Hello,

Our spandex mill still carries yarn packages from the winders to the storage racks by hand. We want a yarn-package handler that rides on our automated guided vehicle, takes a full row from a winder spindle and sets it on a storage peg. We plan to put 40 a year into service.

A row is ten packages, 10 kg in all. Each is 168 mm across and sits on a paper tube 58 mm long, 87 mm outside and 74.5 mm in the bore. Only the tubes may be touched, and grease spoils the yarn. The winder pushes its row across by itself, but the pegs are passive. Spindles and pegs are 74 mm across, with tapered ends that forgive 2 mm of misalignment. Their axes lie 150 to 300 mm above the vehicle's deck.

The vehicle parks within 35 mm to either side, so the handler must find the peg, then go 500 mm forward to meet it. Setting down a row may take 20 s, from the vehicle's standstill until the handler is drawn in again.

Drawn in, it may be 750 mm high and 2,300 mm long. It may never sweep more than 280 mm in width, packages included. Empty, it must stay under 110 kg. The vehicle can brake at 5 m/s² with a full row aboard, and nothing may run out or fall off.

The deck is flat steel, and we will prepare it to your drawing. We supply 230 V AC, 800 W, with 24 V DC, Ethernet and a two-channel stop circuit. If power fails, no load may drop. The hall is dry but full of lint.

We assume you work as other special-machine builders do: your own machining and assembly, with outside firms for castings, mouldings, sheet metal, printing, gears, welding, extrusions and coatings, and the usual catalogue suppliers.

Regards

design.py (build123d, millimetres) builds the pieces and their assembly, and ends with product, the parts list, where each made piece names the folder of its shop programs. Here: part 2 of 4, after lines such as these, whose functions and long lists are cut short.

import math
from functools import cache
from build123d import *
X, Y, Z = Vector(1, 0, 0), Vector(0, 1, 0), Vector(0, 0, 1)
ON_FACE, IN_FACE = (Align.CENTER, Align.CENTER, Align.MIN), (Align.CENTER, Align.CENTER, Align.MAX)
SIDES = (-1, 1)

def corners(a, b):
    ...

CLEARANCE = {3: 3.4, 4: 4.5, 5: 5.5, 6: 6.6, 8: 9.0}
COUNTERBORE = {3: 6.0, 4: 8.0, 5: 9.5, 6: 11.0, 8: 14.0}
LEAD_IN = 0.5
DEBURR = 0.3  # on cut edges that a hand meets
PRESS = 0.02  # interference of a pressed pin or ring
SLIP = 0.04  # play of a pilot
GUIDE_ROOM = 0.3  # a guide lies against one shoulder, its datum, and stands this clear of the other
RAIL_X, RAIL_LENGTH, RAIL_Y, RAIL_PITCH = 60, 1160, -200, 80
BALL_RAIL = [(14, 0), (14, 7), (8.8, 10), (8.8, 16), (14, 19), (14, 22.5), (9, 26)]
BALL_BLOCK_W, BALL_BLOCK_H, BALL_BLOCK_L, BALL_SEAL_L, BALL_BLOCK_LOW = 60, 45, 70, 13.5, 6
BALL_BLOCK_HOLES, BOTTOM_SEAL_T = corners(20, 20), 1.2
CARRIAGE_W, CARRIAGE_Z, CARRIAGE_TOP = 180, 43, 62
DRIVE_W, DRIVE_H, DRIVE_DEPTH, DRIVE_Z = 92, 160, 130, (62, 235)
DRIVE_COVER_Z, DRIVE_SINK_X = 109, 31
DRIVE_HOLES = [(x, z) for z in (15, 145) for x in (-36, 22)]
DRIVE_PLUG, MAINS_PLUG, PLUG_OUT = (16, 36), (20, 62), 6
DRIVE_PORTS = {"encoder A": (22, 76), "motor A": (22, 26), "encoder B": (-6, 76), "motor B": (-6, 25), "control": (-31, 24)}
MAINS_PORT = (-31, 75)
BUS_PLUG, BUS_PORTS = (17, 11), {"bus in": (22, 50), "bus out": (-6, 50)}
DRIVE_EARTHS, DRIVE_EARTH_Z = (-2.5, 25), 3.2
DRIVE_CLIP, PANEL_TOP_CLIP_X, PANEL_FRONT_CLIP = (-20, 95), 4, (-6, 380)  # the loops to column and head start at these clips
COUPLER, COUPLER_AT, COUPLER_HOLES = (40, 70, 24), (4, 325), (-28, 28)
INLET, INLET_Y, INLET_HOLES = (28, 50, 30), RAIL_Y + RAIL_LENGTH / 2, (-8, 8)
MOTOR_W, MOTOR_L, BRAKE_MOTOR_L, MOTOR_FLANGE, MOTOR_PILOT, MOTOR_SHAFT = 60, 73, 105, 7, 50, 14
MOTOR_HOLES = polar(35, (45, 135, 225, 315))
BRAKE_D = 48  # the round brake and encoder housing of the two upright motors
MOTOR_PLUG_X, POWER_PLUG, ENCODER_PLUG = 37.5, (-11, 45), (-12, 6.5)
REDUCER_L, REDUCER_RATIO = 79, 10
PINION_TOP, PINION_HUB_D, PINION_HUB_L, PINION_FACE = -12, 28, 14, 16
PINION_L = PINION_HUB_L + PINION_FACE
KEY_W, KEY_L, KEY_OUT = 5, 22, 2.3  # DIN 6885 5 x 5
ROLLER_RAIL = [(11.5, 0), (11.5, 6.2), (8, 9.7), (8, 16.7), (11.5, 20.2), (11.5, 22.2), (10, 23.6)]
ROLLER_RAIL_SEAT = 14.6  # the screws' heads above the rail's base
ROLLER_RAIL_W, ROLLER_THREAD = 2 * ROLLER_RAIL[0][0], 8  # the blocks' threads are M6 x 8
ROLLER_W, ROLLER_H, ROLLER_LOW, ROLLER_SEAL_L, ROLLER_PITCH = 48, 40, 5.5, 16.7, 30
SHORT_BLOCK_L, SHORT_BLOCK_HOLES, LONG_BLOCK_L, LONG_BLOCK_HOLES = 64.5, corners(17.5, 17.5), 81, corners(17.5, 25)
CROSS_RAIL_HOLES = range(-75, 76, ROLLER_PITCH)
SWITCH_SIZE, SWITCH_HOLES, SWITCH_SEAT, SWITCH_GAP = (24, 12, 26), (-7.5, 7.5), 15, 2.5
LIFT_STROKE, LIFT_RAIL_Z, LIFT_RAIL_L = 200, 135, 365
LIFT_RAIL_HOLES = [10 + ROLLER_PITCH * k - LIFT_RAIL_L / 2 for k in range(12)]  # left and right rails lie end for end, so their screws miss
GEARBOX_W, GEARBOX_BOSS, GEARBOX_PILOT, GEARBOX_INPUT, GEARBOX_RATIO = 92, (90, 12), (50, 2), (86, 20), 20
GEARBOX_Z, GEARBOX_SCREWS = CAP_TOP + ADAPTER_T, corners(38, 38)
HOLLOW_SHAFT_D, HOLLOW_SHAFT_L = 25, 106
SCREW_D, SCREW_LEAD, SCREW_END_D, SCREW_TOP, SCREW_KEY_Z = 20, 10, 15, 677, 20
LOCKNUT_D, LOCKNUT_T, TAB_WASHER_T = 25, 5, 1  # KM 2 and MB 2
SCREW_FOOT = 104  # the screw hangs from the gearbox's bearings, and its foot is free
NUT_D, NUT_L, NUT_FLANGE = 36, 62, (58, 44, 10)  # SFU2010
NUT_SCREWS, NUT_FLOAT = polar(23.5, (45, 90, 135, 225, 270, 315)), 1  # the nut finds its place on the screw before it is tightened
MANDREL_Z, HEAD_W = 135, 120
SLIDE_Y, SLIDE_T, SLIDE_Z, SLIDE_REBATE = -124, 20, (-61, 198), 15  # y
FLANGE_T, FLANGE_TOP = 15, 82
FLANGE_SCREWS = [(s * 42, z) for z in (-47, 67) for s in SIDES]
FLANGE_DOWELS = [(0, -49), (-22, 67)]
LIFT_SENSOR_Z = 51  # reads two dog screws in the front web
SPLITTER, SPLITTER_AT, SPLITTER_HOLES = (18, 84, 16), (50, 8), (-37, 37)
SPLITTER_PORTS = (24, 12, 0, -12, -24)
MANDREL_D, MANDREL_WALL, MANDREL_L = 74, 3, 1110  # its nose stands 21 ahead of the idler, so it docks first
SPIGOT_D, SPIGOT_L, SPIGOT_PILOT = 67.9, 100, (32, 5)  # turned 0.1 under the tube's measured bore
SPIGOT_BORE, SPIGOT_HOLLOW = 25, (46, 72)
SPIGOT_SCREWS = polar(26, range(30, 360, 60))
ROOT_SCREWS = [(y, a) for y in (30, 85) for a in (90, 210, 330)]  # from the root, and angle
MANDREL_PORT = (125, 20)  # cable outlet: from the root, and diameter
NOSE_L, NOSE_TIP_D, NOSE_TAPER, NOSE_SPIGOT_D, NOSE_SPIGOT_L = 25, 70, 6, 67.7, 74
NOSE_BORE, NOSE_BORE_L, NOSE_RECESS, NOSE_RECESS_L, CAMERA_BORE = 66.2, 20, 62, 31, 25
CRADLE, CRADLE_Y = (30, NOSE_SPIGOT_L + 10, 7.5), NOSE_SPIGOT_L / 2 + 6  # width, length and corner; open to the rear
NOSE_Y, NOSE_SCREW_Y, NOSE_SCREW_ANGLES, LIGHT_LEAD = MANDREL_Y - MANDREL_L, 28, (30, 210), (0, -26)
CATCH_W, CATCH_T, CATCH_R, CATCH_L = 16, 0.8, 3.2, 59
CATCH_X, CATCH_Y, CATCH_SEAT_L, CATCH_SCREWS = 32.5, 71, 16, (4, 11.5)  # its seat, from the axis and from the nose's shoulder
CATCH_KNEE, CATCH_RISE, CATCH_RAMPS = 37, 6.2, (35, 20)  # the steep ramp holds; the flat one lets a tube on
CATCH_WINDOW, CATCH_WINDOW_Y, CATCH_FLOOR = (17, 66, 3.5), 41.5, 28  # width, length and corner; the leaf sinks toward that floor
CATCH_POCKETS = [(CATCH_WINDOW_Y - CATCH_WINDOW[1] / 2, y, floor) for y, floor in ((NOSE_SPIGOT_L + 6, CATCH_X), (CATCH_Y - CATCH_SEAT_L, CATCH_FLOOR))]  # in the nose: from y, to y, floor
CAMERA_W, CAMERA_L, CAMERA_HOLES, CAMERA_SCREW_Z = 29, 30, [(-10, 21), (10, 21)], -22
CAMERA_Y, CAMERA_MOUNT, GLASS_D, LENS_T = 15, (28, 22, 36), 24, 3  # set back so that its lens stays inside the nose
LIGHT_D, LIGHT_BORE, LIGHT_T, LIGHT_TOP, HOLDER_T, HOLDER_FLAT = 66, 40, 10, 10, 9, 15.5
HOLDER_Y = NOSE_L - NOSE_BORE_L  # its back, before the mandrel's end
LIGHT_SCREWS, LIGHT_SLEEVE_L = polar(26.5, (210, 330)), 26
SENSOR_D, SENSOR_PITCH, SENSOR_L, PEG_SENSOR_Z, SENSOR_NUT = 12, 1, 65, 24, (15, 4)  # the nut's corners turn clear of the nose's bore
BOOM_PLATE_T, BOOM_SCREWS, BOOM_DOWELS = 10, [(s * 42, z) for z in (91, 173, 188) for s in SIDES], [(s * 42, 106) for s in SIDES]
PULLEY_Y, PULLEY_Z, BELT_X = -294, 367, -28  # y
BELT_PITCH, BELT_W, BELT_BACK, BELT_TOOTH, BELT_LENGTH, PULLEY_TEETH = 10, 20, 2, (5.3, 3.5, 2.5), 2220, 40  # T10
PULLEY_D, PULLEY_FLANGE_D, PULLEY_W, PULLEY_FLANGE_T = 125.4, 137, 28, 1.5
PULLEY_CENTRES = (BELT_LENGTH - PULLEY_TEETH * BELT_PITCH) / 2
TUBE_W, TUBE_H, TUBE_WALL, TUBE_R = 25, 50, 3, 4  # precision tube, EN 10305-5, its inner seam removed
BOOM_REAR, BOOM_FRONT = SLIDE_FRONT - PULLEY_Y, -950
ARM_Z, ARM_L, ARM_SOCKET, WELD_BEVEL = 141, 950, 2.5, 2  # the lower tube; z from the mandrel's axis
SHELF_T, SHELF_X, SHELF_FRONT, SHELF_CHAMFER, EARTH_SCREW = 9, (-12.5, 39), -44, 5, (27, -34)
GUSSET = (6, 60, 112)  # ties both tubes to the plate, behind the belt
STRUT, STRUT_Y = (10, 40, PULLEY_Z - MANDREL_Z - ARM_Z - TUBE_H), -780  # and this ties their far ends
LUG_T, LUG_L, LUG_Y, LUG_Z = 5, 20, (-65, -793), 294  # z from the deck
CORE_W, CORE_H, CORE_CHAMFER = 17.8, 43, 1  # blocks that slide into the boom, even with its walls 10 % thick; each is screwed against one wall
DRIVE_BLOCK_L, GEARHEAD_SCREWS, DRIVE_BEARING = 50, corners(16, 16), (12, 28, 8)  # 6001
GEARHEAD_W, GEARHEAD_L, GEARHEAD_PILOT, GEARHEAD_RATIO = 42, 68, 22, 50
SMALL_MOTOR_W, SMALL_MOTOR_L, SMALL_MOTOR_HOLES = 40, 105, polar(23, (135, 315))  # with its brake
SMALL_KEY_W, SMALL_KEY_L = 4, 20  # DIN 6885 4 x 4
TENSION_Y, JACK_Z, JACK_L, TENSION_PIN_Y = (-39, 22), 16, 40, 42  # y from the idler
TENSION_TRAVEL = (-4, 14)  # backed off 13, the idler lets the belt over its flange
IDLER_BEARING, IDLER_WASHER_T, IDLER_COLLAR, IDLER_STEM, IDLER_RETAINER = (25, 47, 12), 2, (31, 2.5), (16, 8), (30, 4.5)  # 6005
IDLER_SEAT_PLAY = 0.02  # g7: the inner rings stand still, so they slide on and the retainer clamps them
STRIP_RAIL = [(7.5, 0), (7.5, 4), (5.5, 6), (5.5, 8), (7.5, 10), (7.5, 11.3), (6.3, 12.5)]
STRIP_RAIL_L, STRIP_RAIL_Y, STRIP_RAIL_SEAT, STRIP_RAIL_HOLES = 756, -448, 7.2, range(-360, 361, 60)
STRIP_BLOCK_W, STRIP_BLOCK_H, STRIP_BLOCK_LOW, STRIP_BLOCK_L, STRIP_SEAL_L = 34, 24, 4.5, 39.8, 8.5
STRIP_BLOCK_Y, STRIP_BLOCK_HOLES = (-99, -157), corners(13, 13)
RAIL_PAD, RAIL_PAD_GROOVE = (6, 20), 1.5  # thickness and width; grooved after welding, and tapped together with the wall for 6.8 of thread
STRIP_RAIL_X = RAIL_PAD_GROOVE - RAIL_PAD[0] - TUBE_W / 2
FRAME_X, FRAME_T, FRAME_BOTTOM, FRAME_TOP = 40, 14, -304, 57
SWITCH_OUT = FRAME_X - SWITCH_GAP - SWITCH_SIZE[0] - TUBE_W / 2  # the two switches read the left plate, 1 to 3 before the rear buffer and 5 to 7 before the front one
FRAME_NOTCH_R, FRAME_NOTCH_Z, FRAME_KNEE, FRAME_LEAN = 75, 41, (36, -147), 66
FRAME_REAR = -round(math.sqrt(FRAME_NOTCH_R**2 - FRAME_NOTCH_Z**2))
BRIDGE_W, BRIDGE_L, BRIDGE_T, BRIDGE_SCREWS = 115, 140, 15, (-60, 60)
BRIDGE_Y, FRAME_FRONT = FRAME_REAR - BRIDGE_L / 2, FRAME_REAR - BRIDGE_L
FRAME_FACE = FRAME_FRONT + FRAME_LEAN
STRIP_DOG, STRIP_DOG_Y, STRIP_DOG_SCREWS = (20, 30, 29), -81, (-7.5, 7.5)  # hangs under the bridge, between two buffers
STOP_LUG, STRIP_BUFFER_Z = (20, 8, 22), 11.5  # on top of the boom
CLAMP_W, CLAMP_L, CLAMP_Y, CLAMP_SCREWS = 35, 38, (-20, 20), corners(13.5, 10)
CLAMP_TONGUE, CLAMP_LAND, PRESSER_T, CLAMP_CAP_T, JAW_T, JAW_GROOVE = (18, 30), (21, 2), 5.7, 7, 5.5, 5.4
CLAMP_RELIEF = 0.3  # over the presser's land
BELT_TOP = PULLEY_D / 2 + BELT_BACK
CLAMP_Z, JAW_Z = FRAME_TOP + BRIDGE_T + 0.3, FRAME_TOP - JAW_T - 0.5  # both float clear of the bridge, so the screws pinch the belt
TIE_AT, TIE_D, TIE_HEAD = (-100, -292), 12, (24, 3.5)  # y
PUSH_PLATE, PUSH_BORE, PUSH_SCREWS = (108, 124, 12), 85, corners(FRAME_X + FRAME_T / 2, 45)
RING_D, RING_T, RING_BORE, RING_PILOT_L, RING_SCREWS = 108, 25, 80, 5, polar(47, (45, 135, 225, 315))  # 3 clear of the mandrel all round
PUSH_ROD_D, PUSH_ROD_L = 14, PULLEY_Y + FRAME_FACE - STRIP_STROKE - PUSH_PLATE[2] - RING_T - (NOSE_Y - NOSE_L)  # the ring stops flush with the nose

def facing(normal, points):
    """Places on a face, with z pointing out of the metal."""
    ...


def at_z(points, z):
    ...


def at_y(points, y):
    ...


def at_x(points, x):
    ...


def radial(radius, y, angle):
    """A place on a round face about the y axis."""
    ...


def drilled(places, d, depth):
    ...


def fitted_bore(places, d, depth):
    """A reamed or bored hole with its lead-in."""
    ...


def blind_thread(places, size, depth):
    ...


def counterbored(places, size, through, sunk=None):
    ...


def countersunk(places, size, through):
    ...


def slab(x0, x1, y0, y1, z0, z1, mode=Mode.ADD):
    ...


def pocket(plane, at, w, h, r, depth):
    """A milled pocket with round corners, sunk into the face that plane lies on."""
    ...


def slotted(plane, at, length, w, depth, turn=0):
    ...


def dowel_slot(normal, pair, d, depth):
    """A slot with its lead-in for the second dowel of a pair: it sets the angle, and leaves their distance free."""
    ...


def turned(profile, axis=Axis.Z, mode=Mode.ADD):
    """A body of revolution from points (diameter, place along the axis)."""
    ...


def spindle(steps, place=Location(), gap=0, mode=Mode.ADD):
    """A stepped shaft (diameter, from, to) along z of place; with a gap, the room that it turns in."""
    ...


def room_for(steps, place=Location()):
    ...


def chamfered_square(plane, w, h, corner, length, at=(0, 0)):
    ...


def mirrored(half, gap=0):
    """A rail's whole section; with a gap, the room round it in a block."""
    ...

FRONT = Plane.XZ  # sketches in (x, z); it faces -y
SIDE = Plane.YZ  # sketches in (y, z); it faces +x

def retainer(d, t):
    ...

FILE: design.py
def make_mandrel_flange():
    """Origin: on its back, on the mandrel's axis."""
    with BuildPart() as p:
        with BuildSketch(FRONT):
            with Locations((0, (SLIDE_Z[0] + FLANGE_TOP) / 2)):
                Rectangle(HEAD_W, FLANGE_TOP - SLIDE_Z[0])
        extrude(amount=FLANGE_T)
        fitted_bore(facing(-Y, [(0, -FLANGE_T, 0)]), SPIGOT_PILOT[0], FLANGE_T)
        counterbored(facing(Y, at_y(SPIGOT_SCREWS, 0)), 8, FLANGE_T)
        counterbored(facing(-Y, at_y(FLANGE_SCREWS, -FLANGE_T)), 8, FLANGE_T)
        fitted_bore(facing(-Y, at_y(FLANGE_DOWELS[:1], -FLANGE_T)), 8, FLANGE_T)
        dowel_slot(Y, at_y(FLANGE_DOWELS, 0), 8, FLANGE_T)
        drilled(facing(-Y, [(0, -FLANGE_T, LIFT_SENSOR_Z)]), SENSOR_D + 1, FLANGE_T)
        blind_thread(facing(-Y, [(SPLITTER_AT[0], -FLANGE_T, SPLITTER_AT[1] + z) for z in SPLITTER_HOLES]), 3, 8)
    return p.part


def make_mandrel_spigot():
    """Origin: its shoulder on the flange."""
    pilot, long, c, (hollow, deep) = SPIGOT_PILOT[0] - SLIP, SPIGOT_PILOT[1], LEAD_IN, SPIGOT_HOLLOW
    with BuildPart() as p:
        turned([(SPIGOT_BORE, long), (pilot - 2 * c, long), (pilot, long - c), (pilot, 0), (SPIGOT_D, 0), (SPIGOT_D, 1 - SPIGOT_L), (SPIGOT_D - 2, -SPIGOT_L),
                (hollow, -SPIGOT_L), (hollow, deep - SPIGOT_L), (SPIGOT_BORE, deep - SPIGOT_L)], Axis.Y)
        blind_thread(facing(Y, at_y(SPIGOT_SCREWS, 0)), 8, 16)
        blind_thread([radial(SPIGOT_D / 2, -y, a) for y, a in ROOT_SCREWS], 3, 6.5)
    return p.part


def make_mandrel():
    """Origin: its root."""
    with BuildPart() as p:
        with BuildSketch(FRONT):
            Circle(MANDREL_D / 2)
            Circle(MANDREL_D / 2 - MANDREL_WALL, mode=Mode.SUBTRACT)
        extrude(amount=MANDREL_L)
        screws = ROOT_SCREWS + [(MANDREL_L - NOSE_SCREW_Y, a) for a in NOSE_SCREW_ANGLES]
        countersunk([radial(MANDREL_D / 2, -y, a) for y, a in screws], 3, MANDREL_WALL + 1)
        drilled([radial(MANDREL_D / 2, -MANDREL_PORT[0], 90)], MANDREL_PORT[1], MANDREL_WALL + 3)
        w, length, r = CATCH_WINDOW
        pocket(SIDE.offset(MANDREL_D / 2), [(CATCH_WINDOW_Y - MANDREL_L, 0)], length, w, r, MANDREL_D)
    return p.part


def make_camera_tube():
    """The mandrel's tapered nose. Origin: its shoulder; the camera lies in a cradle cut into its spigot."""
    tip, c, d = -NOSE_L, LEAD_IN, NOSE_SPIGOT_D
    with BuildPart() as p:
        turned([(0, NOSE_SPIGOT_L), (d - 2, NOSE_SPIGOT_L), (d, NOSE_SPIGOT_L - 1), (d, 0), (MANDREL_D, 0), (MANDREL_D, tip + NOSE_TAPER), (NOSE_TIP_D, tip),
                (NOSE_BORE + 2 * c, tip), (NOSE_BORE, tip + c), (NOSE_BORE, tip + NOSE_BORE_L), (NOSE_RECESS, tip + NOSE_BORE_L), (NOSE_RECESS, tip + NOSE_RECESS_L), (0, tip + NOSE_RECESS_L)], Axis.Y)
        drilled(facing(Y, [(0, NOSE_SPIGOT_L, 0)]), CAMERA_BORE, NOSE_SPIGOT_L)
        pocket(Plane.XY.offset(MANDREL_D / 2), [(0, CRADLE_Y)], *CRADLE, (MANDREL_D + CAMERA_W) / 2)
        drilled(facing(Y, at_y([LIGHT_LEAD], NOSE_SPIGOT_L)), 9, NOSE_SPIGOT_L)
        counterbored(facing(-Z, [(x, y + CAMERA_Y, -d / 2) for x, y in CAMERA_HOLES]), 3, d / 2 - CAMERA_W / 2, d / 2 + CAMERA_SCREW_Z)
        blind_thread([radial(d / 2, NOSE_SCREW_Y, a) for a in NOSE_SCREW_ANGLES], 3, 9)
        for s in SIDES:
            flank = Plane((s * d / 2, 0, 0), x_dir=Y, z_dir=s * X)
            for y0, y1, floor in CATCH_POCKETS:
                pocket(flank, [((y0 + y1) / 2, 0)], y1 - y0, CATCH_WINDOW[0], CATCH_WINDOW[2], d / 2 - floor)
            blind_thread(facing(s * X, [(s * CATCH_X, CATCH_Y - x, 0) for x in CATCH_SCREWS]), 3, 6.5)
        countersunk([radial(MANDREL_D / 2, -HOLDER_Y - HOLDER_T / 2, a) for a in (0, 180)], 3, 5)
    return p.part


def catch_line():
    """The middle of the leaf's strip, from its heel to its tip."""
    up, down = (math.tan(math.radians(a)) for a in CATCH_RAMPS)
    low, crest = CATCH_T / 2, CATCH_KNEE + CATCH_RISE / up
    return [(0, low), (CATCH_KNEE, low), (crest, low + CATCH_RISE), (CATCH_L, low + CATCH_RISE - (CATCH_L - crest) * down)]


def make_package_catch():
    """Keeps the packages on when the carriage or the vehicle stops; the stripper pushes them over it. Origin: under its heel."""
    with BuildPart() as p:
        with BuildSketch(FRONT):
            with BuildLine():
                FilletPolyline(*catch_line(), radius=CATCH_R + CATCH_T / 2)
            trace(line_width=CATCH_T)
        extrude(amount=CATCH_W / 2, both=True)
        drilled(facing(Z, [(x, 0, CATCH_T) for x in CATCH_SCREWS]), CLEARANCE[3], CATCH_T)
    return p.part


def make_light_holder():
    """Carries the ring light and the peg sensor; the lens looks through it. Origin: its back."""
    with BuildPart() as p:
        with BuildSketch(FRONT) as outline:
            Circle(LIGHT_BORE / 2)
            with Locations((0, HOLDER_FLAT)):
                Rectangle(LIGHT_D, LIGHT_D, align=(Align.CENTER, Align.MIN), mode=Mode.SUBTRACT)
            fillet(outline.vertices().group_by(Axis.Y)[-1], 3.5)
        window = outline.sketch
        with BuildSketch(FRONT):
            Circle(LIGHT_D / 2)
        extrude(amount=HOLDER_T)
        extrude(window, amount=HOLDER_T, dir=-Y, mode=Mode.SUBTRACT)
        drilled(facing(Y, [(0, 0, PEG_SENSOR_Z)]), SENSOR_D, HOLDER_T)
        drilled(facing(Y, at_y(LIGHT_SCREWS, 0)), CLEARANCE[3], HOLDER_T)
        drilled(facing(Y, at_y([LIGHT_LEAD], 0)), 5.5, HOLDER_T)
        blind_thread([radial(LIGHT_D / 2, -HOLDER_T / 2, a) for a in (0, 180)], 3, 8)
    return p.part


# ================================================================ boom
def make_boom_plate():
    """Origin: on its back, on the mandrel's axis. The lower tube is welded into its bevelled socket."""
    with BuildPart() as p:
        with BuildSketch(FRONT):
            with Locations((0, (FLANGE_TOP + SLIDE_Z[1]) / 2)):
                Rectangle(HEAD_W, SLIDE_Z[1] - FLANGE_TOP)
        extrude(amount=BOOM_PLATE_T)
        pocket(FRONT.offset(BOOM_PLATE_T), [(0, ARM_Z)], TUBE_W + 0.4, TUBE_H + 0.4, TUBE_R, ARM_SOCKET)
        chamfer(p.faces().sort_by(Axis.Y)[0].inner_wires()[0].edges(), WELD_BEVEL)
        counterbored(facing(-Y, at_y(BOOM_SCREWS, -BOOM_PLATE_T)), 6, BOOM_PLATE_T)
        fitted_bore(facing(Y, at_y(BOOM_DOWELS, 0)), 8, BOOM_PLATE_T)
    return p.part


def make_boom_shelf():
    """Origin: on its top, under the drive pulley's axis."""
    with BuildPart() as p:
        with BuildSketch() as outline:
            Polygon((SHELF_X[0], SHELF_FRONT), (SHELF_X[1], SHELF_FRONT), (SHELF_X[1], BOOM_REAR), (SHELF_X[0], BOOM_REAR), align=None)
            chamfer(outline.vertices().group_by(Axis.Y)[0].sort_by(Axis.X)[-1], SHELF_CHAMFER)
        extrude(amount=-SHELF_T)
        drilled(facing(Z, at_z([EARTH_SCREW], 0)), 5, SHELF_T)
    return p.part


def tube_section(y):
    with BuildSketch(FRONT.offset(-y)) as section:
        RectangleRounded(TUBE_W, TUBE_H, TUBE_R)
        RectangleRounded(TUBE_W - 2 * TUBE_WALL, TUBE_H - 2 * TUBE_WALL, TUBE_R - TUBE_WALL, mode=Mode.SUBTRACT)
    return section.sketch


def make_boom_tube():
    """Origin: on the drive pulley's axis."""
    left, right, wall = -TUBE_W / 2, TUBE_W / 2, TUBE_WALL
    slot, travel = [(sum(TENSION_TRAVEL) / 2 - PULLEY_CENTRES, 0)], TENSION_TRAVEL[1] - TENSION_TRAVEL[0]
    with BuildPart() as p:
        extrude(tube_section(BOOM_REAR), amount=BOOM_REAR - BOOM_FRONT)
        chamfer(p.faces().filter_by(Axis.Y).edges(), DEBURR)
        fitted_bore(facing(X, [(right, 0, 0)]), GEARHEAD_PILOT, wall)
        drilled(facing(X, at_x(GEARHEAD_SCREWS, right)), CLEARANCE[4], wall)
        drilled(facing(-X, [(left, 0, 0)]), 20, wall)
        drilled(facing(-X, at_x(GEARHEAD_SCREWS, left)), 7.5, wall)
        drilled(facing(-X, [(left, STRIP_RAIL_Y + y, 0) for y in STRIP_RAIL_HOLES]), 4, wall)
        slotted(SIDE.offset(left + wall), slot, IDLER_STEM[0] + 0.2 + travel, IDLER_STEM[0] + 0.2, wall)
        slotted(SIDE.offset(right), slot, COUNTERBORE[8] + travel, COUNTERBORE[8], wall)
        fitted_bore(facing(X, [(right, TENSION_PIN_Y - PULLEY_CENTRES, JACK_Z)]), 8 - PRESS, TUBE_W)
    return p.part


def make_switch_arm():
    """The lower tube, which carries the stripper's limit switches. Origin: its welded end."""
    with BuildPart() as p:
        extrude(tube_section(0), amount=ARM_L)
        chamfer(p.faces().sort_by(Axis.Y)[0].edges(), DEBURR)
    return p.part


def make_boom_gusset():
    """Origin: its rear foot, on the flank of the lower tube."""
    t, w, h = GUSSET
    with BuildPart() as p:
        with BuildSketch():
            Rectangle(t, w, align=(Align.MAX, Align.MAX))
        extrude(amount=h)
    return p.part


def make_boom_strut():
    """Origin: the middle of its foot, on the lower tube."""
    with BuildPart() as p:
        with BuildSketch():
            Rectangle(*STRUT[:2])
        extrude(amount=STRUT[2])
    return p.part


def make_rail_pad():
    """Gives the stripper's rail a straight, machined seat on the boom's wall; the rail rests on the groove's lower wall. Origin: the middle of its back."""
    (t, w), half = RAIL_PAD, STRIP_RAIL[0][0]
    with BuildPart() as p:
        with BuildSketch(SIDE):
            Rectangle(STRIP_RAIL_L, w)
        extrude(amount=-t)
        slab(-t, RAIL_PAD_GROOVE - t, -STRIP_RAIL_L, STRIP_RAIL_L, -half, half + GUIDE_ROOM, Mode.SUBTRACT)
        drilled(facing(-X, [(-t, y, 0) for y in STRIP_RAIL_HOLES]), 4, t)
    return p.part


def make_stop_lug():
    """Backs one of the stripper's buffers. Origin: the foot of its inner face."""
    w, t, h = STOP_LUG
    with BuildPart() as p:
        with BuildSketch():
            Rectangle(w, t, align=(Align.CENTER, Align.MIN))
        extrude(amount=h)
        drilled(facing(-Y, [(0, 0, STRIP_BUFFER_Z)]), 6, t)
    return p.part


def make_switch_lug():
    """Origin: the middle of its underside."""
    with BuildPart() as p:
        with BuildSketch():
            Rectangle(SWITCH_SIZE[0], LUG_L)
        extrude(amount=LUG_T)
        drilled(facing(Z, [(x - SWITCH_OUT, 0, LUG_T) for x in SWITCH_HOLES]), 3, LUG_T)
    return p.part


def make_drive_block():
    """Lies inside the boom and holds the bearing beside the drive pulley. Origin: on its right face."""
    with BuildPart() as p:
        chamfered_square(FRONT.offset(-DRIVE_BLOCK_L / 2), CORE_W, CORE_H, CORE_CHAMFER, DRIVE_BLOCK_L, (-CORE_W / 2, 0))
        fitted_bore(facing(-X, [(-CORE_W, 0, 0)]), DRIVE_BEARING[1] - PRESS, DRIVE_BEARING[2])
        drilled(facing(-X, [(-CORE_W, 0, 0)]), 23, CORE_W)
        counterbored(facing(-X, at_x(GEARHEAD_SCREWS, -CORE_W)), 4, CORE_W, 8.6)
    return p.part


def make_tension_block():
    """Slides in the boom's end and carries the idler's shaft. Origin: on its left face."""
    length = TENSION_Y[1] - TENSION_Y[0]
    with BuildPart() as p:
        chamfered_square(FRONT.offset(-TENSION_Y[1]), CORE_W, CORE_H, CORE_CHAMFER, length, (CORE_W / 2, 0))
        fitted_bore(facing(-X, [(0, 0, 0)]), IDLER_STEM[0], IDLER_STEM[1] - TUBE_WALL + 0.5)
        counterbored(facing(X, [(CORE_W, 0, 0)]), 8, CORE_W)
        drilled(facing(-Y, [(CORE_W / 2, TENSION_Y[0], JACK_Z)]), 8, length)
        drilled(facing(-Y, [(CORE_W / 2, TENSION_Y[0], JACK_Z)]), CLEARANCE[8], length - 24)
    return p.part


IDLER_SEAT_L = 2 * IDLER_BEARING[2] + IDLER_WASHER_T


def make_idler_shaft():
    """Origin: the collar's face on the boom; the bearings' seat points to +z."""
    (collar, t), (stem, long), seat, c = IDLER_COLLAR, IDLER_STEM, IDLER_BEARING[0] - IDLER_SEAT_PLAY, LEAD_IN
    end, stem = t + IDLER_SEAT_L - 0.3, stem - SLIP
    with BuildPart() as p:
        turned([(0, -long), (stem - 2 * c, -long), (stem, c - long), (stem, 0), (collar, 0), (collar, t), (seat, t), (seat, end - c), (seat - 2 * c, end), (0, end)])
        blind_thread(facing(-Z, [(0, 0, -long)]), 8, 14)
        blind_thread(facing(Z, [(0, 0, end)]), 5, 10)
    return p.part


def make_idler_washer():
    with BuildPart() as p:
        with BuildSketch():
            Circle(IDLER_COLLAR[0] / 2)
            Circle(IDLER_BEARING[0] / 2 + 0.1, mode=Mode.SUBTRACT)
        extrude(amount=IDLER_WASHER_T)
    return p.part


def make_idler_retainer():
    return retainer(*IDLER_RETAINER)


# ================================================================ stripper frame
def frame_plate(side):
    """Origin: on its inner face, on the drive pulley's axis. The left one is cut round the pulley's flange, and hangs on the guide's blocks by the upper wall of its groove."""
    outer = side * FRAME_T
    with BuildPart() as p:
        with BuildSketch(SIDE) as outline:
            Polygon((FRAME_REAR, FRAME_BOTTOM), (FRAME_REAR, FRAME_TOP), (FRAME_FRONT, FRAME_TOP), (FRAME_FRONT, FRAME_KNEE[0]), (FRAME_FACE, FRAME_KNEE[1]), (FRAME_FACE, FRAME_BOTTOM), align=None)
            fillet(outline.vertices().sort_by_distance((FRAME_FACE, FRAME_KNEE[1], 0))[0], 11)
            if side < 0:
                Circle(FRAME_NOTCH_R, mode=Mode.SUBTRACT)
        extrude(amount=outer, dir=X)
        blind_thread(facing(Z, [(outer / 2, BRIDGE_Y + y, FRAME_TOP) for y in BRIDGE_SCREWS]), 6, 14)
        blind_thread(facing(-Y, [(outer / 2, FRAME_FACE, MANDREL_Z - PULLEY_Z + z) for x, z in PUSH_SCREWS if x > 0]), 6, 14)
        if side < 0:
            half = STRIP_BLOCK_W / 2
            slab(FRAME_X + STRIP_RAIL_X - STRIP_BLOCK_H, 0, FRAME_FRONT, FRAME_REAR, -half - GUIDE_ROOM, half, Mode.SUBTRACT)
            pocket(SIDE, [(BRIDGE_Y, JAW_Z - 3 + 10)], 83, 20, 3.5, 6)  # room for the belt jaws
            counterbored(facing(-X, [(outer, y + a, b) for y in STRIP_BLOCK_Y for a, b in STRIP_BLOCK_HOLES]), 4, FRAME_T)
            counterbored(facing(-X, at_x([TIE_AT], outer)), 6, FRAME_T)
        else:
            fitted_bore(facing(X, at_x([TIE_AT], outer)), TIE_D, FRAME_T)
    return p.part


def make_left_frame_plate():
    return frame_plate(-1)


def make_right_frame_plate():
    return frame_plate(1)


def make_frame_bridge():
    """Origin: the middle of its underside. The belt runs in a groove; the pressers' tongues drive it by two windows."""
    with BuildPart() as p:
        with BuildSketch():
            Rectangle(BRIDGE_W, BRIDGE_L)
        extrude(amount=BRIDGE_T)
        slab(BELT_X - BELT_W / 2 - 0.5, BELT_X + BELT_W / 2 + 0.5, -BRIDGE_L, BRIDGE_L, 0, BELT_TOP + 0.4 - FRAME_TOP, Mode.SUBTRACT)
        pocket(Plane.XY.offset(BRIDGE_T), [(BELT_X, y) for y in CLAMP_Y], CLAMP_TONGUE[0] + 0.2, CLAMP_TONGUE[1] + 0.2, 3.5, BRIDGE_T)
        drilled(facing(Z, [(BELT_X + a, y + b, BRIDGE_T) for y in CLAMP_Y for a, b in CLAMP_SCREWS]), CLEARANCE[3], BRIDGE_T)
        counterbored(facing(Z, [(s * (FRAME_X + FRAME_T / 2), y, BRIDGE_T) for s in SIDES for y in BRIDGE_SCREWS]), 6, BRIDGE_T)
        counterbored(facing(Z, [(0, STRIP_DOG_Y - BRIDGE_Y + y, BRIDGE_T) for y in STRIP_DOG_SCREWS]), 5, BRIDGE_T)
    return p.part


def make_belt_jaw():
    """Takes four teeth of the endless T10 belt; two jaws share its pull. Origin: its underside."""
    top = PULLEY_D / 2 - JAW_Z
    with BuildPart() as p:
        with BuildSketch():
            Rectangle(CLAMP_W, CLAMP_L)
        extrude(amount=JAW_T)
        slab(-BELT_W / 2, BELT_W / 2, -CLAMP_L / 2, CLAMP_L / 2, JAW_T, top)
        with Locations((0, 0, top)), GridLocations(0, BELT_PITCH, 1, 4):
            Box(CLAMP_W, JAW_GROOVE, BELT_TOOTH[2] + 0.2, align=IN_FACE, mode=Mode.SUBTRACT)  # square grooves
        drilled(facing(Z, at_z(CLAMP_SCREWS, JAW_T)), 3, JAW_T)
    return p.part


def make_belt_presser():
    """Its tongue bears on the belt's back. Origin: the underside of its flange."""
    with BuildPart() as p:
        with BuildSketch():
            Rectangle(CLAMP_W, CLAMP_L)
        extrude(amount=PRESSER_T)
        slab(-CLAMP_LAND[0] / 2, CLAMP_LAND[0] / 2, -CLAMP_L / 2, CLAMP_L / 2, PRESSER_T, PRESSER_T + CLAMP_LAND[1])
        with BuildSketch():
            RectangleRounded(*CLAMP_TONGUE, 4)
        extrude(amount=BELT_TOP - CLAMP_Z)
        drilled(facing(Z, at_z(CLAMP_SCREWS, PRESSER_T)), CLEARANCE[3], PRESSER_T)
    return p.part


def make_clamp_cap():
    """Its legs bear on the presser, under the screws; its groove clears the land. Origin: the underside of its legs."""
    with BuildPart() as p:
        with BuildSketch():
            Rectangle(CLAMP_W, CLAMP_L)
        extrude(amount=CLAMP_CAP_T)
        slab(-CLAMP_LAND[0] / 2 - 0.1, CLAMP_LAND[0] / 2 + 0.1, -CLAMP_L, CLAMP_L, 0, CLAMP_LAND[1] + CLAMP_RELIEF, Mode.SUBTRACT)
        counterbored(facing(Z, at_z(CLAMP_SCREWS, CLAMP_CAP_T)), 3, CLAMP_CAP_T)
    return p.part

def make_stripper_dog():
    """Origin: the middle of its top."""
    with BuildPart() as p:
        with BuildSketch():
            Rectangle(*STRIP_DOG[:2])
        extrude(amount=-STRIP_DOG[2])
        blind_thread(facing(Z, [(0, y, 0) for y in STRIP_DOG_SCREWS]), 5, 13)
    return p.part


def make_push_rod():
    """Four of them carry the stripper plate ahead of the frame; a tommy bar tightens each on its stud. Origin: its rear end."""
    with BuildPart() as p:
        with BuildSketch():
            Circle(PUSH_ROD_D / 2)
        extrude(amount=PUSH_ROD_L)
        blind_thread(facing(Z, [(0, 0, PUSH_ROD_L)]) + facing(-Z, [(0, 0, 0)]), 6, 15)
        drilled(facing(X, [(PUSH_ROD_D / 2, 0, PUSH_ROD_L / 2)]), 4.5, PUSH_ROD_D)
    return p.part


def make_tie_pin():
    """Ties the frame plates together under the mandrel. Origin: under its head."""
    d, (head, t), c, length = TIE_D - SLIP, TIE_HEAD, LEAD_IN, 2 * FRAME_X + FRAME_T
    with BuildPart() as p:
        turned([(0, -length), (d - 2 * c, -length), (d, c - length), (d, 0), (head, 0), (head, t - c), (head - 2 * c, t), (0, t)])
        blind_thread(facing(-Z, [(0, 0, -length)]), 6, 11)
    return p.part


def make_stripper_plate():
    """Origin: on its back, on the mandrel's axis."""
    w, h, t = PUSH_PLATE
    with BuildPart() as p:
        with BuildSketch(FRONT):
            Rectangle(w, h)
        extrude(amount=t)
        fitted_bore(facing(-Y, [(0, -t, 0)]), PUSH_BORE, t)
        counterbored(facing(-Y, at_y(PUSH_SCREWS, -t)), 6, t)
        drilled(facing(-Y, at_y(RING_SCREWS, -t)), 4, t)
    return p.part


def make_stripper_ring():
    """Runs clear of the mandrel and pushes the paper tubes by their ends. Origin: its seat on the plate."""
    pilot, long, c = PUSH_BORE - 0.2, RING_PILOT_L, LEAD_IN
    with BuildPart() as p:
        turned([(RING_BORE + 2 * c, long), (pilot - 2 * c, long), (pilot, long - c), (pilot, 0), (RING_D, 0), (RING_D, 2 - RING_T), (RING_D - 4, -RING_T),
                (RING_BORE + 2 * c, -RING_T), (RING_BORE, c - RING_T), (RING_BORE, long - c)], Axis.Y)
        counterbored(facing(-Y, at_y(RING_SCREWS, -RING_T)), 4, RING_T, RING_T - 15)
    return p.part


# ================================================================ bought units
def profile_rail(half, length, holes, d, head, seat):
    with BuildPart() as p:
        with BuildSketch(FRONT):
            Polygon(*mirrored(half), align=None)
        extrude(amount=length / 2, both=True)
        top = facing(Z, [(0, y, half[-1][1]) for y in holes])
        drilled(top, d, half[-1][1])
        drilled(top, head, half[-1][1] - seat)
    return p.part


def make_reach_rail():
    return profile_rail(BALL_RAIL, RAIL_LENGTH, range(20 - RAIL_LENGTH // 2, RAIL_LENGTH // 2, RAIL_PITCH), 9, 14, 14)


def make_cross_rail():
    return profile_rail(ROLLER_RAIL, CARRIAGE_W, CROSS_RAIL_HOLES, 7, 11, ROLLER_RAIL_SEAT)


def make_lift_rail():
    return profile_rail(ROLLER_RAIL, LIFT_RAIL_L, LIFT_RAIL_HOLES, 7, 11, ROLLER_RAIL_SEAT)


def make_strip_rail():
    return profile_rail(STRIP_RAIL, STRIP_RAIL_L, STRIP_RAIL_HOLES, 4.5, 7.5, STRIP_RAIL_SEAT)


def saddle(rail, gap, w, low, high, length):
    with BuildSketch(FRONT) as section:
        with Locations((0, (low + high) / 2)):
            Rectangle(w, high - low)
        Polygon(*mirrored(rail, gap), align=None, mode=Mode.SUBTRACT)
    extrude(section.sketch, amount=length / 2, both=True)


def make_reach_block():
    with BuildPart() as p:
        saddle(BALL_RAIL, 0.03, BALL_BLOCK_W, BALL_BLOCK_LOW + BOTTOM_SEAL_T, BALL_BLOCK_H, BALL_BLOCK_L)
        for s in SIDES:
            slab(s * 6, s * 10.5, -BALL_BLOCK_L, BALL_BLOCK_L, BALL_BLOCK_H - 1.5, BALL_BLOCK_H, Mode.SUBTRACT)
            slab(s * 29.5, s * 31, -BALL_BLOCK_L, BALL_BLOCK_L, 0, 37, Mode.SUBTRACT)
        drilled(facing(Z, at_z(BALL_BLOCK_HOLES, BALL_BLOCK_H)), 8, 10)
    return p.part


def make_reach_block_seal():
    """Both end caps with their wipers, and the bottom seals between them."""
    end = BALL_BLOCK_L / 2 + BALL_SEAL_L
    with BuildPart() as p:
        saddle(BALL_RAIL, 0.4, BALL_BLOCK_W - 1, BALL_BLOCK_LOW, 42, 2 * end)
        slab(-BALL_BLOCK_W, BALL_BLOCK_W, -BALL_BLOCK_L / 2, BALL_BLOCK_L / 2, BALL_BLOCK_LOW + BOTTOM_SEAL_T, BALL_BLOCK_H, Mode.SUBTRACT)
        for way in SIDES:
            screws = facing(way * Y, [(s * 25.5, way * end, 38.3) for s in SIDES])
            drilled(screws, 3.6, 1.5)
            drilled(screws, 1.8, 3)
    return p.part


def roller_block(length, holes):
    with BuildPart() as p:
        saddle(ROLLER_RAIL, 0.03, ROLLER_W, ROLLER_LOW + BOTTOM_SEAL_T, ROLLER_H, length)
        chamfer(p.edges().filter_by(Axis.Y).group_by(Axis.Z)[-1], 1)
        drilled(facing(Z, at_z(holes, ROLLER_H)), 6, ROLLER_THREAD)
    return p.part


def roller_block_seal(length):
    with BuildPart() as p:
        saddle(ROLLER_RAIL, 0.4, ROLLER_W - 1, ROLLER_LOW, 35, length + 2 * ROLLER_SEAL_L)
        chamfer(p.edges().filter_by(Axis.Y).group_by(Axis.Z)[-1], 1.5)
        slab(-ROLLER_W, ROLLER_W, -length / 2, length / 2, ROLLER_LOW + BOTTOM_SEAL_T, ROLLER_H, Mode.SUBTRACT)
        for s in SIDES:
            drilled(facing(s * X, [(s * (ROLLER_W - 1) / 2, way * (length / 2 + 7.5), 28.5) for way in SIDES]), 5, 2)  # grease ports
    return p.part


def make_cross_block():
    return roller_block(SHORT_BLOCK_L, SHORT_BLOCK_HOLES)


def make_cross_block_seal():
    return roller_block_seal(SHORT_BLOCK_L)


def make_lift_block():
    return roller_block(LONG_BLOCK_L, LONG_BLOCK_HOLES)


def make_lift_block_seal():
    return roller_block_seal(LONG_BLOCK_L)


def make_strip_block():
    """With its end caps and wipers."""
    with BuildPart() as p:
        saddle(STRIP_RAIL, 0.03, STRIP_BLOCK_W, STRIP_BLOCK_LOW, STRIP_BLOCK_H, STRIP_BLOCK_L)
        saddle(STRIP_RAIL, 0.03, STRIP_BLOCK_W - 1, STRIP_BLOCK_LOW, STRIP_BLOCK_H - 2, STRIP_BLOCK_L + 2 * STRIP_SEAL_L)
        drilled(facing(Z, at_z(STRIP_BLOCK_HOLES, STRIP_BLOCK_H)), 4, 6)
    return p.part


ROTOR = [(MOTOR_SHAFT, -28, 0), (15, 0, 14), (30, 14, 48), (12, 48, BRAKE_MOTOR_L - 14), (34, BRAKE_MOTOR_L - 14, BRAKE_MOTOR_L - 12)]


def servo_case(length):
    """60 mm flange on z = 0; the power and encoder plugs stand on +x and their leads leave to the rear."""
    half = MOTOR_W / 2
    with BuildPart() as p:
        with BuildSketch():
            RectangleRounded(MOTOR_W, MOTOR_W, 3.5)
        extrude(amount=length)
        spindle([(MOTOR_PILOT - SLIP, -3, 0)])
        pocket(Plane.XY.offset(length), corners(half, half), 21, 21, 4.5, length - MOTOR_FLANGE)
        drilled(facing(Z, at_z(MOTOR_HOLES, MOTOR_FLANGE)), CLEARANCE[4], MOTOR_FLANGE)
        with BuildSketch(Plane.XY.offset(length)) as band:  # the sunk band on the end cover, with three grooves beyond its slanted break
            Polygon((-3.5, -10), (5, -13.5), (5, half), (-3.5, half), align=None)
            for k in range(3):
                with Locations((3.3 * k - 2.5, -28)):
                    Rectangle(1.8, 15.5 - 1.4 * k, align=(Align.CENTER, Align.MIN))
        extrude(band.sketch, amount=-1, mode=Mode.SUBTRACT)
        cover_screws = facing(Z, at_z([(-26.5, -16.5), (-16.5, 26.5), (16.5, -26.5)], length))
        drilled(cover_screws, 5.6, 2)
        drilled(cover_screws, 2.5, 4)
        slab(half, half + 15, POWER_PLUG[0] - 8.5, POWER_PLUG[0] + 9.5, POWER_PLUG[1] - 25, POWER_PLUG[1])
        slab(half, half + 15, ENCODER_PLUG[1] - 7.5, ENCODER_PLUG[1] + 8, length + ENCODER_PLUG[0] - 20, length + ENCODER_PLUG[0])
        if length < BRAKE_MOTOR_L:
            spindle([(BRAKE_D, length - 2, BRAKE_MOTOR_L)])
        room_for(ROTOR)
    return p.part


def shaft(steps):
    with BuildPart() as p:
        spindle(steps)
    return p.part


def make_servo():
    return servo_case(MOTOR_L)


def make_servo_rotor():
    return shaft(ROTOR)


def make_brake_servo():
    return servo_case(BRAKE_MOTOR_L)


def make_brake_servo_rotor():
    return shaft(ROTOR)


SMALL_ROTOR = [(8, -22, 0), (9, 0, 10), (18, 10, 48), (7, 48, SMALL_MOTOR_L - 10), (24, SMALL_MOTOR_L - 10, SMALL_MOTOR_L - 8)]
SMALL_PLUG = (SMALL_MOTOR_W / 2 + 5, (10, 16.5), 45)  # height, the two leads across, and where they leave


def make_small_servo():
    half = SMALL_MOTOR_W / 2
    with BuildPart() as p:
        chamfered_square(Plane.XY, SMALL_MOTOR_W, SMALL_MOTOR_W, 1, SMALL_MOTOR_L)
        spindle([(30 - SLIP, -2.5, 0)])
        pocket(Plane.XY.offset(SMALL_MOTOR_L), [(-half, half), (half, -half)], 16, 16, 4, SMALL_MOTOR_L - 5)
        drilled(facing(Z, at_z(SMALL_MOTOR_HOLES, 5)), CLEARANCE[4], 5)
        slab(half, half + 10, 7, half - 0.5, 20, SMALL_PLUG[2])
        room_for(SMALL_ROTOR)
    return p.part


def make_small_servo_rotor():
    return shaft(SMALL_ROTOR)


# Clamp hubs, from the motor's flange: the slit collar, and where its screw crosses the slit (size, out from the axis, along it, its head's seat)
COLLAR, COLLAR_SCREW = (34, -31, -5), (4, 10.5, -12, 3)
SMALL_COLLAR, SMALL_COLLAR_SCREW = (25, -25, -4), (3, 6.5, -10, 2.5)
REDUCER_INPUT, GEARBOX_INPUT_SHAFT = [(12, -55, -31), COLLAR], [(8, -42, -31), COLLAR]
REDUCER_OUTPUT = [(MOTOR_SHAFT, PINION_TOP - PINION_L + 0.5, PINION_TOP), (17, PINION_TOP, 18), (42, 18, 36)]


def collar_screw(screw, out=0):
    """The seat of a clamp screw's head, or a place further out on its axis."""
    _, x, z, seat = screw
    return facing(Y, [(x, seat + out, z)])[0]


def clamp_hub(steps, bore, screw):
    """A reducer's sun shaft with the slit collar that grips the motor's shaft."""
    (d, foot, top), size, seat = steps[-1], screw[0], screw[3]
    with BuildPart() as p:
        spindle(steps)
        drilled(facing(Z, [(0, 0, top)]), bore + 0.02, top - foot - 2)
        slab(0, d, -0.5, 0.5, foot + 2, top, Mode.SUBTRACT)
        drilled([collar_screw(screw, d)], COUNTERBORE[size], d)
        drilled([collar_screw(screw)], CLEARANCE[size], seat)
        drilled([collar_screw(screw)], size, d)
    return p.part


def motor_seat(place, steps):
    """The input face of a reducer for a 60 mm servo: pilot 50, M4 on a bolt circle of 70, and the way to the clamp screw."""
    drilled([place], MOTOR_PILOT, 4)
    drilled([place], 20, 5)
    drilled([place * Pos(x, y) for x, y in MOTOR_HOLES], 4, 12)
    drilled([place * collar_screw(COLLAR_SCREW, 50)], COUNTERBORE[4], 50)
    room_for(steps, place)


def make_reducer():
    with BuildPart() as p:
        chamfered_square(Plane.XY, MOTOR_W, MOTOR_W, 1.8, 10)
        spindle([(MOTOR_PILOT - SLIP, -3, 0), (MOTOR_W - 0.4, 10, 34), (MOTOR_W - 1.4, 34, 35), (MOTOR_W - 0.4, 35, 56)])
        chamfered_square(Plane.XY.offset(56), MOTOR_W, MOTOR_W, 1.8, REDUCER_L - 56)
        drilled(facing(-Z, at_z(MOTOR_HOLES, 0)), 5, 10)
        motor_seat(Pos(0, 0, REDUCER_L), REDUCER_INPUT)
        room_for(REDUCER_OUTPUT)
    return p.part


def make_reducer_hub():
    return clamp_hub(REDUCER_INPUT, MOTOR_SHAFT, COLLAR_SCREW)


def make_gearbox_hub():
    return clamp_hub(GEARBOX_INPUT_SHAFT, MOTOR_SHAFT, COLLAR_SCREW)


def keyseat(d, z, w, length):
    slotted(SIDE.offset(d / 2), [(0, z)], length, w, 0.6 * w, 90)


def make_reducer_shaft():
    with BuildPart() as p:
        spindle(REDUCER_OUTPUT)
        chamfer(p.edges().sort_by(Axis.Z)[0], LEAD_IN)
        keyseat(MOTOR_SHAFT, PINION_TOP - PINION_L / 2, KEY_W, KEY_L)
        drilled(facing(-Z, [(0, 0, REDUCER_OUTPUT[0][1])]), 5, 14)
        spindle(REDUCER_INPUT[:1], Pos(0, 0, REDUCER_L), 0.5, Mode.SUBTRACT)  # the sun turns in the planet carrier
    return p.part


def parallel_key(w, length):
    """DIN 6885 A; origin on the shaft's surface, standing out along +x."""
    with BuildPart() as p:
        with BuildSketch(SIDE.offset(-0.6 * w)):
            SlotOverall(length, w, rotation=90)
        extrude(amount=w)
    return p.part


def make_key():
    return parallel_key(KEY_W, KEY_L)


def make_small_key():
    return parallel_key(SMALL_KEY_W, SMALL_KEY_L)


GEARBOX_MOTOR = Plane((0, GEARBOX_W / 2 + GEARBOX_INPUT[1], GEARBOX_W / 2), x_dir=-Z, z_dir=Y).location
HOLLOW_SHAFT = [(HOLLOW_SHAFT_D, 0, HOLLOW_SHAFT_L), (64, 27, GEARBOX_W / 2 - 5), (44, 80, 92)]


def make_gearbox():
    """Origin: its underside, on the hollow output."""
    half = GEARBOX_W / 2
    with BuildPart() as p:
        with BuildSketch():
            Rectangle(GEARBOX_W, GEARBOX_W)
        extrude(amount=GEARBOX_W)
        spindle([(GEARBOX_BOSS[0], GEARBOX_W, GEARBOX_W + GEARBOX_BOSS[1]), (GEARBOX_PILOT[0] - SLIP, -GEARBOX_PILOT[1], 0)])
        chamfered_square(FRONT.offset(-half), GEARBOX_INPUT[0], GEARBOX_INPUT[0], 4, -GEARBOX_INPUT[1], (0, half))
        drilled(facing(-Y, [(x, -half, half + z) for x, z in corners(37, 37)]), 6, 5)
        drilled(facing(-Z, at_z(GEARBOX_SCREWS, 0)), 5, 10)
        motor_seat(GEARBOX_MOTOR, GEARBOX_INPUT_SHAFT)
        room_for(HOLLOW_SHAFT)
        drilled(facing(-Z, [(0, 0, -GEARBOX_PILOT[1])]), HOLLOW_SHAFT_D + 1, GEARBOX_PILOT[1])
    return p.part


def make_gearbox_shaft():
    with BuildPart() as p:
        spindle(HOLLOW_SHAFT)
        fitted_bore(facing(-Z, [(0, 0, 0)]), SCREW_END_D, HOLLOW_SHAFT_L)
        slab(0, SCREW_END_D / 2 + KEY_OUT, -KEY_W / 2, KEY_W / 2, 0, 2 * SCREW_KEY_Z, Mode.SUBTRACT)
    return p.part


def make_ball_screw():
    """Rolled 20 x 10 screw with machined ends; the thread is drawn plain. Origin: the shoulder under the gearbox."""
    foot, top, c = SCREW_FOOT - GEARBOX_Z, SCREW_TOP - GEARBOX_Z, LEAD_IN
    with BuildPart() as p:
        turned([(0, foot), (SCREW_D - 2 * c, foot), (SCREW_D, foot + c), (SCREW_D, 0), (SCREW_END_D, 0),
                (SCREW_END_D, top - c), (SCREW_END_D - 2 * c, top), (0, top)])
        keyseat(SCREW_END_D, SCREW_KEY_Z, KEY_W, KEY_L)
    return p.part


def make_ball_nut():
    """Origin: the flange's seat."""
    d, flats, t = NUT_FLANGE
    with BuildPart() as p:
        with BuildSketch():
            Circle(d / 2)
            Rectangle(flats, d, mode=Mode.INTERSECT)
        extrude(amount=-t)
        spindle([(NUT_D - SLIP, 0, NUT_L - t)])
        chamfer(p.edges().sort_by(Axis.Z)[-1], LEAD_IN)
        drilled(facing(-Z, [(0, 0, -t)]), SCREW_D + 0.06, NUT_L)
        drilled(facing(Z, at_z(NUT_SCREWS, 0)), CLEARANCE[6], t)
    return p.part


def make_locknut():
    with BuildPart() as p:
        turned([(SCREW_END_D, 0), (LOCKNUT_D - 2, 0), (LOCKNUT_D, 1), (LOCKNUT_D, LOCKNUT_T - 1), (LOCKNUT_D - 2, LOCKNUT_T), (SCREW_END_D, LOCKNUT_T)])
        with PolarLocations(LOCKNUT_D / 2, 4):
            Box(4, 4, LOCKNUT_T, align=ON_FACE, mode=Mode.SUBTRACT)
    return p.part


def make_tab_washer():
    t = TAB_WASHER_T
    with BuildPart() as p:
        turned([(SCREW_END_D + 0.2, 0), (25, 0), (35, 2.5), (34.2, 2.5 + t), (24.4, t), (SCREW_END_D + 0.2, t)])
        with PolarLocations(17.5, 12, 15):
            Box(9, 3.6, 5, align=ON_FACE, mode=Mode.SUBTRACT)
    return p.part


def ring(bore, outside, width):
    with BuildPart() as p:
        with BuildSketch():
            Circle(outside / 2)
            Circle(bore / 2, mode=Mode.SUBTRACT)
        extrude(amount=width)
    return p.part


def bearing_ring(size, outer):
    bore, outside, width = size
    race = bore + 0.32 * (outside - bore)
    seat, back, c = (outside, race + 0.06, -0.8) if outer else (bore, race, 0.8)
    with BuildPart() as p:
        turned([(back, 0), (seat + c, 0), (seat, 0.4), (seat, width - 0.4), (seat + c, width), (back, width)])
    return p.part


GEARHEAD_MOTOR = Plane((GEARHEAD_W / 2, GEARHEAD_L, 0), x_dir=Z, z_dir=Y).location
GEARHEAD_AXIS = Plane((0, 0, 0), x_dir=Z, z_dir=-X).location  # z runs out along the output shaft
DRIVE_BEARING_AT = TUBE_WALL + CORE_W - DRIVE_BEARING[2]
PULLEY_AT = TUBE_W / 2 - BELT_X
GEARHEAD_OUTPUT = [(15, -27, DRIVE_BEARING_AT), (30, -16, -8), (DRIVE_BEARING[0], DRIVE_BEARING_AT, PULLEY_AT + PULLEY_W / 2 - 0.5)]
GEARHEAD_INPUT = [(8, -54, -25), SMALL_COLLAR]


def make_gearhead():
    """Right-angle head with two planetary stages behind it. Origin: its face on the boom."""
    half = GEARHEAD_W / 2
    with BuildPart() as p:
        slab(0, 25.5, -half, half, -half, half)
        chamfered_square(FRONT.offset(-half), GEARHEAD_W, GEARHEAD_W, 1.5, half - GEARHEAD_L, (half, 0))
        spindle([(36, -41, -25.5), (GEARHEAD_PILOT - SLIP, 0, 2)], GEARHEAD_AXIS)
        drilled(facing(-Y, [(14, -half, s * 12.5) for s in SIDES]), 3.3, 4)
        drilled(facing(-X, at_x(GEARHEAD_SCREWS, 0)), 4, 10)
        drilled([GEARHEAD_MOTOR], 30, 3)
        drilled([GEARHEAD_MOTOR], 12, 4)
        drilled([GEARHEAD_MOTOR * Pos(x, y) for x, y in SMALL_MOTOR_HOLES], 4, 10)
        drilled([GEARHEAD_MOTOR * collar_screw(SMALL_COLLAR_SCREW, 25)], COUNTERBORE[3], 25)
        room_for(GEARHEAD_INPUT, GEARHEAD_MOTOR)
        room_for(GEARHEAD_OUTPUT, GEARHEAD_AXIS)
    return p.part


def make_gearhead_shaft():
    end = GEARHEAD_OUTPUT[2][2]
    with BuildPart() as p:
        spindle(GEARHEAD_OUTPUT)
        chamfer(p.edges().sort_by(Axis.Z)[-1], LEAD_IN)
        keyseat(DRIVE_BEARING[0], PULLEY_AT, SMALL_KEY_W, SMALL_KEY_L)
        drilled(facing(Z, [(0, 0, end)]), 5, 14)
    return p.part


def make_gearhead_hub():
    return clamp_hub(GEARHEAD_INPUT, SMALL_ROTOR[0][0], SMALL_COLLAR_SCREW)


def pulley_body(hub):
    """T10, 40 teeth, two flanges, a recessed web."""
    r, half, (wide, narrow, deep) = PULLEY_D / 2, PULLEY_W / 2, BELT_TOOTH
    with BuildSketch() as toothed:
        Circle(r)
        with PolarLocations(r, PULLEY_TEETH):
            Polygon((0.2, -wide / 2 - 0.4), (0.2, wide / 2 + 0.4), (-deep - 0.1, narrow / 2 + 0.1), (-deep - 0.1, -narrow / 2 - 0.1), align=None, mode=Mode.SUBTRACT)
    extrude(toothed.sketch, amount=half - PULLEY_FLANGE_T, both=True)
    spindle([(PULLEY_FLANGE_D, -half, PULLEY_FLANGE_T - half), (PULLEY_FLANGE_D, half - PULLEY_FLANGE_T, half)])
    for s in SIDES:
        turned([(hub, s * half), (hub + 4, s * 4), (104, s * 4), (108, s * half)], mode=Mode.SUBTRACT)


def make_drive_pulley():
    boss = DRIVE_BEARING_AT + DRIVE_BEARING[2] - PULLEY_AT
    with BuildPart() as p:
        pulley_body(30)
        spindle([(16.5, boss, 0)])
        fitted_bore(facing(-Z, [(0, 0, boss)]), DRIVE_BEARING[0], PULLEY_W / 2 - boss)
        slab(0, DRIVE_BEARING[0] / 2 + 1.8, -SMALL_KEY_W / 2, SMALL_KEY_W / 2, boss, PULLEY_W / 2, Mode.SUBTRACT)
    return p.part


def make_idler_pulley():
    with BuildPart() as p:
        pulley_body(60)
        drilled(facing(Z, [(0, 0, PULLEY_W / 2)]), 42, PULLEY_W)
        for s in SIDES:
            fitted_bore(facing(s * Z, [(0, 0, s * PULLEY_W / 2)]), IDLER_BEARING[1] - PRESS, (PULLEY_W - IDLER_WASHER_T) / 2)
    return p.part


def make_belt():
    """Origin: on the drive pulley's axis. Only the teeth of the lower run are drawn"""
    r, (wide, narrow, deep) = PULLEY_D / 2, BELT_TOOTH
    tooth = ((wide / 2, 0), (narrow / 2, deep), (-narrow / 2, deep), (-wide / 2, 0))
    teeth = [(y + a, b - r) for y in range(-30, 24 - round(PULLEY_CENTRES), -BELT_PITCH) for a, b in tooth]
    with BuildSketch(SIDE) as inside:
        with BuildLine():
            Line((0, r), (-PULLEY_CENTRES, r))
            Polyline((0, -r), *teeth, (-PULLEY_CENTRES, -r))
            ThreePointArc((0, r), (r, 0), (0, -r))
            ThreePointArc((-PULLEY_CENTRES, r), (-PULLEY_CENTRES - r, 0), (-PULLEY_CENTRES, -r))
        make_face()
    with BuildPart() as p:
        with BuildSketch(SIDE):
            with Locations((-PULLEY_CENTRES / 2, 0)):
                SlotCenterToCenter(PULLEY_CENTRES, 2 * BELT_TOP)
            add(inside.sketch_local, mode=Mode.SUBTRACT)
        extrude(amount=BELT_W, dir=X)
    return p.part


def make_servo_drive():
    """Two-axis drive. Origin: the foot of its back; the plugs face +y, the heat sink with its slotted feet lies at +x."""
    half, face = DRIVE_W / 2, DRIVE_DEPTH
    with BuildPart() as p:
        slab(-half, half, 0, face, 0, DRIVE_H)
        slab(-half, DRIVE_SINK_X, face - 12, face, DRIVE_COVER_Z, DRIVE_H, Mode.SUBTRACT)
        pocket(FRONT.offset(-4), [(half, 0), (half, DRIVE_H)], 24, 26, 4, face)
        slotted(FRONT, [(40.3, 0), (40.3, DRIVE_H)], 15, 5.3, 4, 90)
        for z in range(20, 141, 8):
            slab(DRIVE_SINK_X + 3, half, 8, face - 6, z - 2.5, z + 2.5, Mode.SUBTRACT)
        for x in (4, -19):
            slab(x - 0.3, x + 0.3, face - 0.6, face, 0, DRIVE_COVER_Z, Mode.SUBTRACT)
        slab(DRIVE_SINK_X, DRIVE_SINK_X + 0.6, face - 0.6, face, 0, DRIVE_H, Mode.SUBTRACT)  # the seam between case and heat sink
        slab(half, half + 1, 40, face - 10, 24, 77)  # the rating plate
        for (x, z), (w, h) in [(at, DRIVE_PLUG) for at in DRIVE_PORTS.values()] + [(at, BUS_PLUG) for at in BUS_PORTS.values()] + [(MAINS_PORT, MAINS_PLUG)]:
            slab(x - w / 2 + 1.5, x + w / 2 - 1.5, face - 8, face, z - h / 2 + 1.5, z + h / 2 - 1.5, Mode.SUBTRACT)
        for x in DRIVE_EARTHS:
            slab(x - 5.5, x + 5.5, face, face + 2, 1, 5.5)  # earth terminals
            drilled(facing(Y, [(x + s * 3, face + 2, DRIVE_EARTH_Z) for s in SIDES]), 2.5, 2)
        drilled(facing(-Y, at_y(DRIVE_HOLES, 0)), 4, 10)
        drilled(facing(Z, at_z([DRIVE_CLIP], DRIVE_H)), 4, 8)
    return p.part


def make_drive_cover():
    with BuildPart() as p:
        slab(-DRIVE_W / 2, DRIVE_SINK_X, DRIVE_DEPTH - 12, DRIVE_DEPTH, DRIVE_COVER_Z, DRIVE_H)
        for x in (4, -19):
            slab(x - 0.3, x + 0.3, DRIVE_DEPTH - 0.6, DRIVE_DEPTH, DRIVE_COVER_Z, DRIVE_H, Mode.SUBTRACT)
        for x in (6.3, -21):
            slab(x - 3, x + 3, DRIVE_DEPTH, DRIVE_DEPTH + 1.5, DRIVE_COVER_Z, DRIVE_COVER_Z + 3)
    return p.part


def plug(w, h):
    with BuildPart() as p:
        chamfered_square(FRONT, w, h, 1, -PLUG_OUT)
        for s in SIDES:
            slab(s * w / 4 - 0.4, s * w / 4 + 0.4, PLUG_OUT - 0.6, PLUG_OUT, 1 - h / 2, h / 2 - 1, Mode.SUBTRACT)  # grip grooves
        slab(1.5 - PRESS - w / 2, w / 2 - 1.5 + PRESS, -8, 0, 1.5 - h / 2, h / 2 - 1.5)
    return p.part


def make_drive_plug():
    return plug(*DRIVE_PLUG)


def make_mains_plug():
    return plug(*MAINS_PLUG)


def make_bus_plug():
    return plug(*BUS_PLUG)


M8_SOCKET = (9, 0, 6)


def field_box(size, holes, screw, ports, top_ports):
    """A potted box on y = 0, facing -y, with two fixing holes and round sockets on its front and its top."""
    w, h, t = size
    with BuildPart() as p:
        with BuildSketch(FRONT):
            RectangleRounded(w, h, 3)
        extrude(amount=t)
        counterbored(facing(-Y, [(0, -t, z) for z in holes]), screw, t, t - 10)
        for place in facing(-Y, at_y(ports, -t)) + facing(Z, at_z(top_ports, h / 2)):
            spindle([M8_SOCKET], place)
    return p.part


COUPLER_PORTS, COUPLER_TOP_PORTS = [(x, z) for z in (14, 0, -14) for x in (-10, 10)], [(x, y) for x in (-10, 10) for y in (-6.5, -18)]


def make_bus_coupler():
    return field_box(COUPLER, COUPLER_HOLES, 4, COUPLER_PORTS, COUPLER_TOP_PORTS)


def make_splitter():
    return field_box(SPLITTER, SPLITTER_HOLES, 3, [(0, z) for z in SPLITTER_PORTS], [(0, -SPLITTER[2] / 2)])


def make_feed_inlet():
    """The reach chain's fixed end, with the vehicle's socket outboard. Origin: the foot of its front, at the rail's end."""
    w, length, h = INLET
    with BuildPart() as p:
        slab(-w / 2, w / 2, 0, length, 0, h)
        drilled(facing(X, [(w / 2, length / 2, h / 2)]), 23, 14)
        for y in (6, length - 6):
            blind_thread(facing(-Z, [(x, y, 0) for x in INLET_HOLES]), 5, 10)
    return p.part
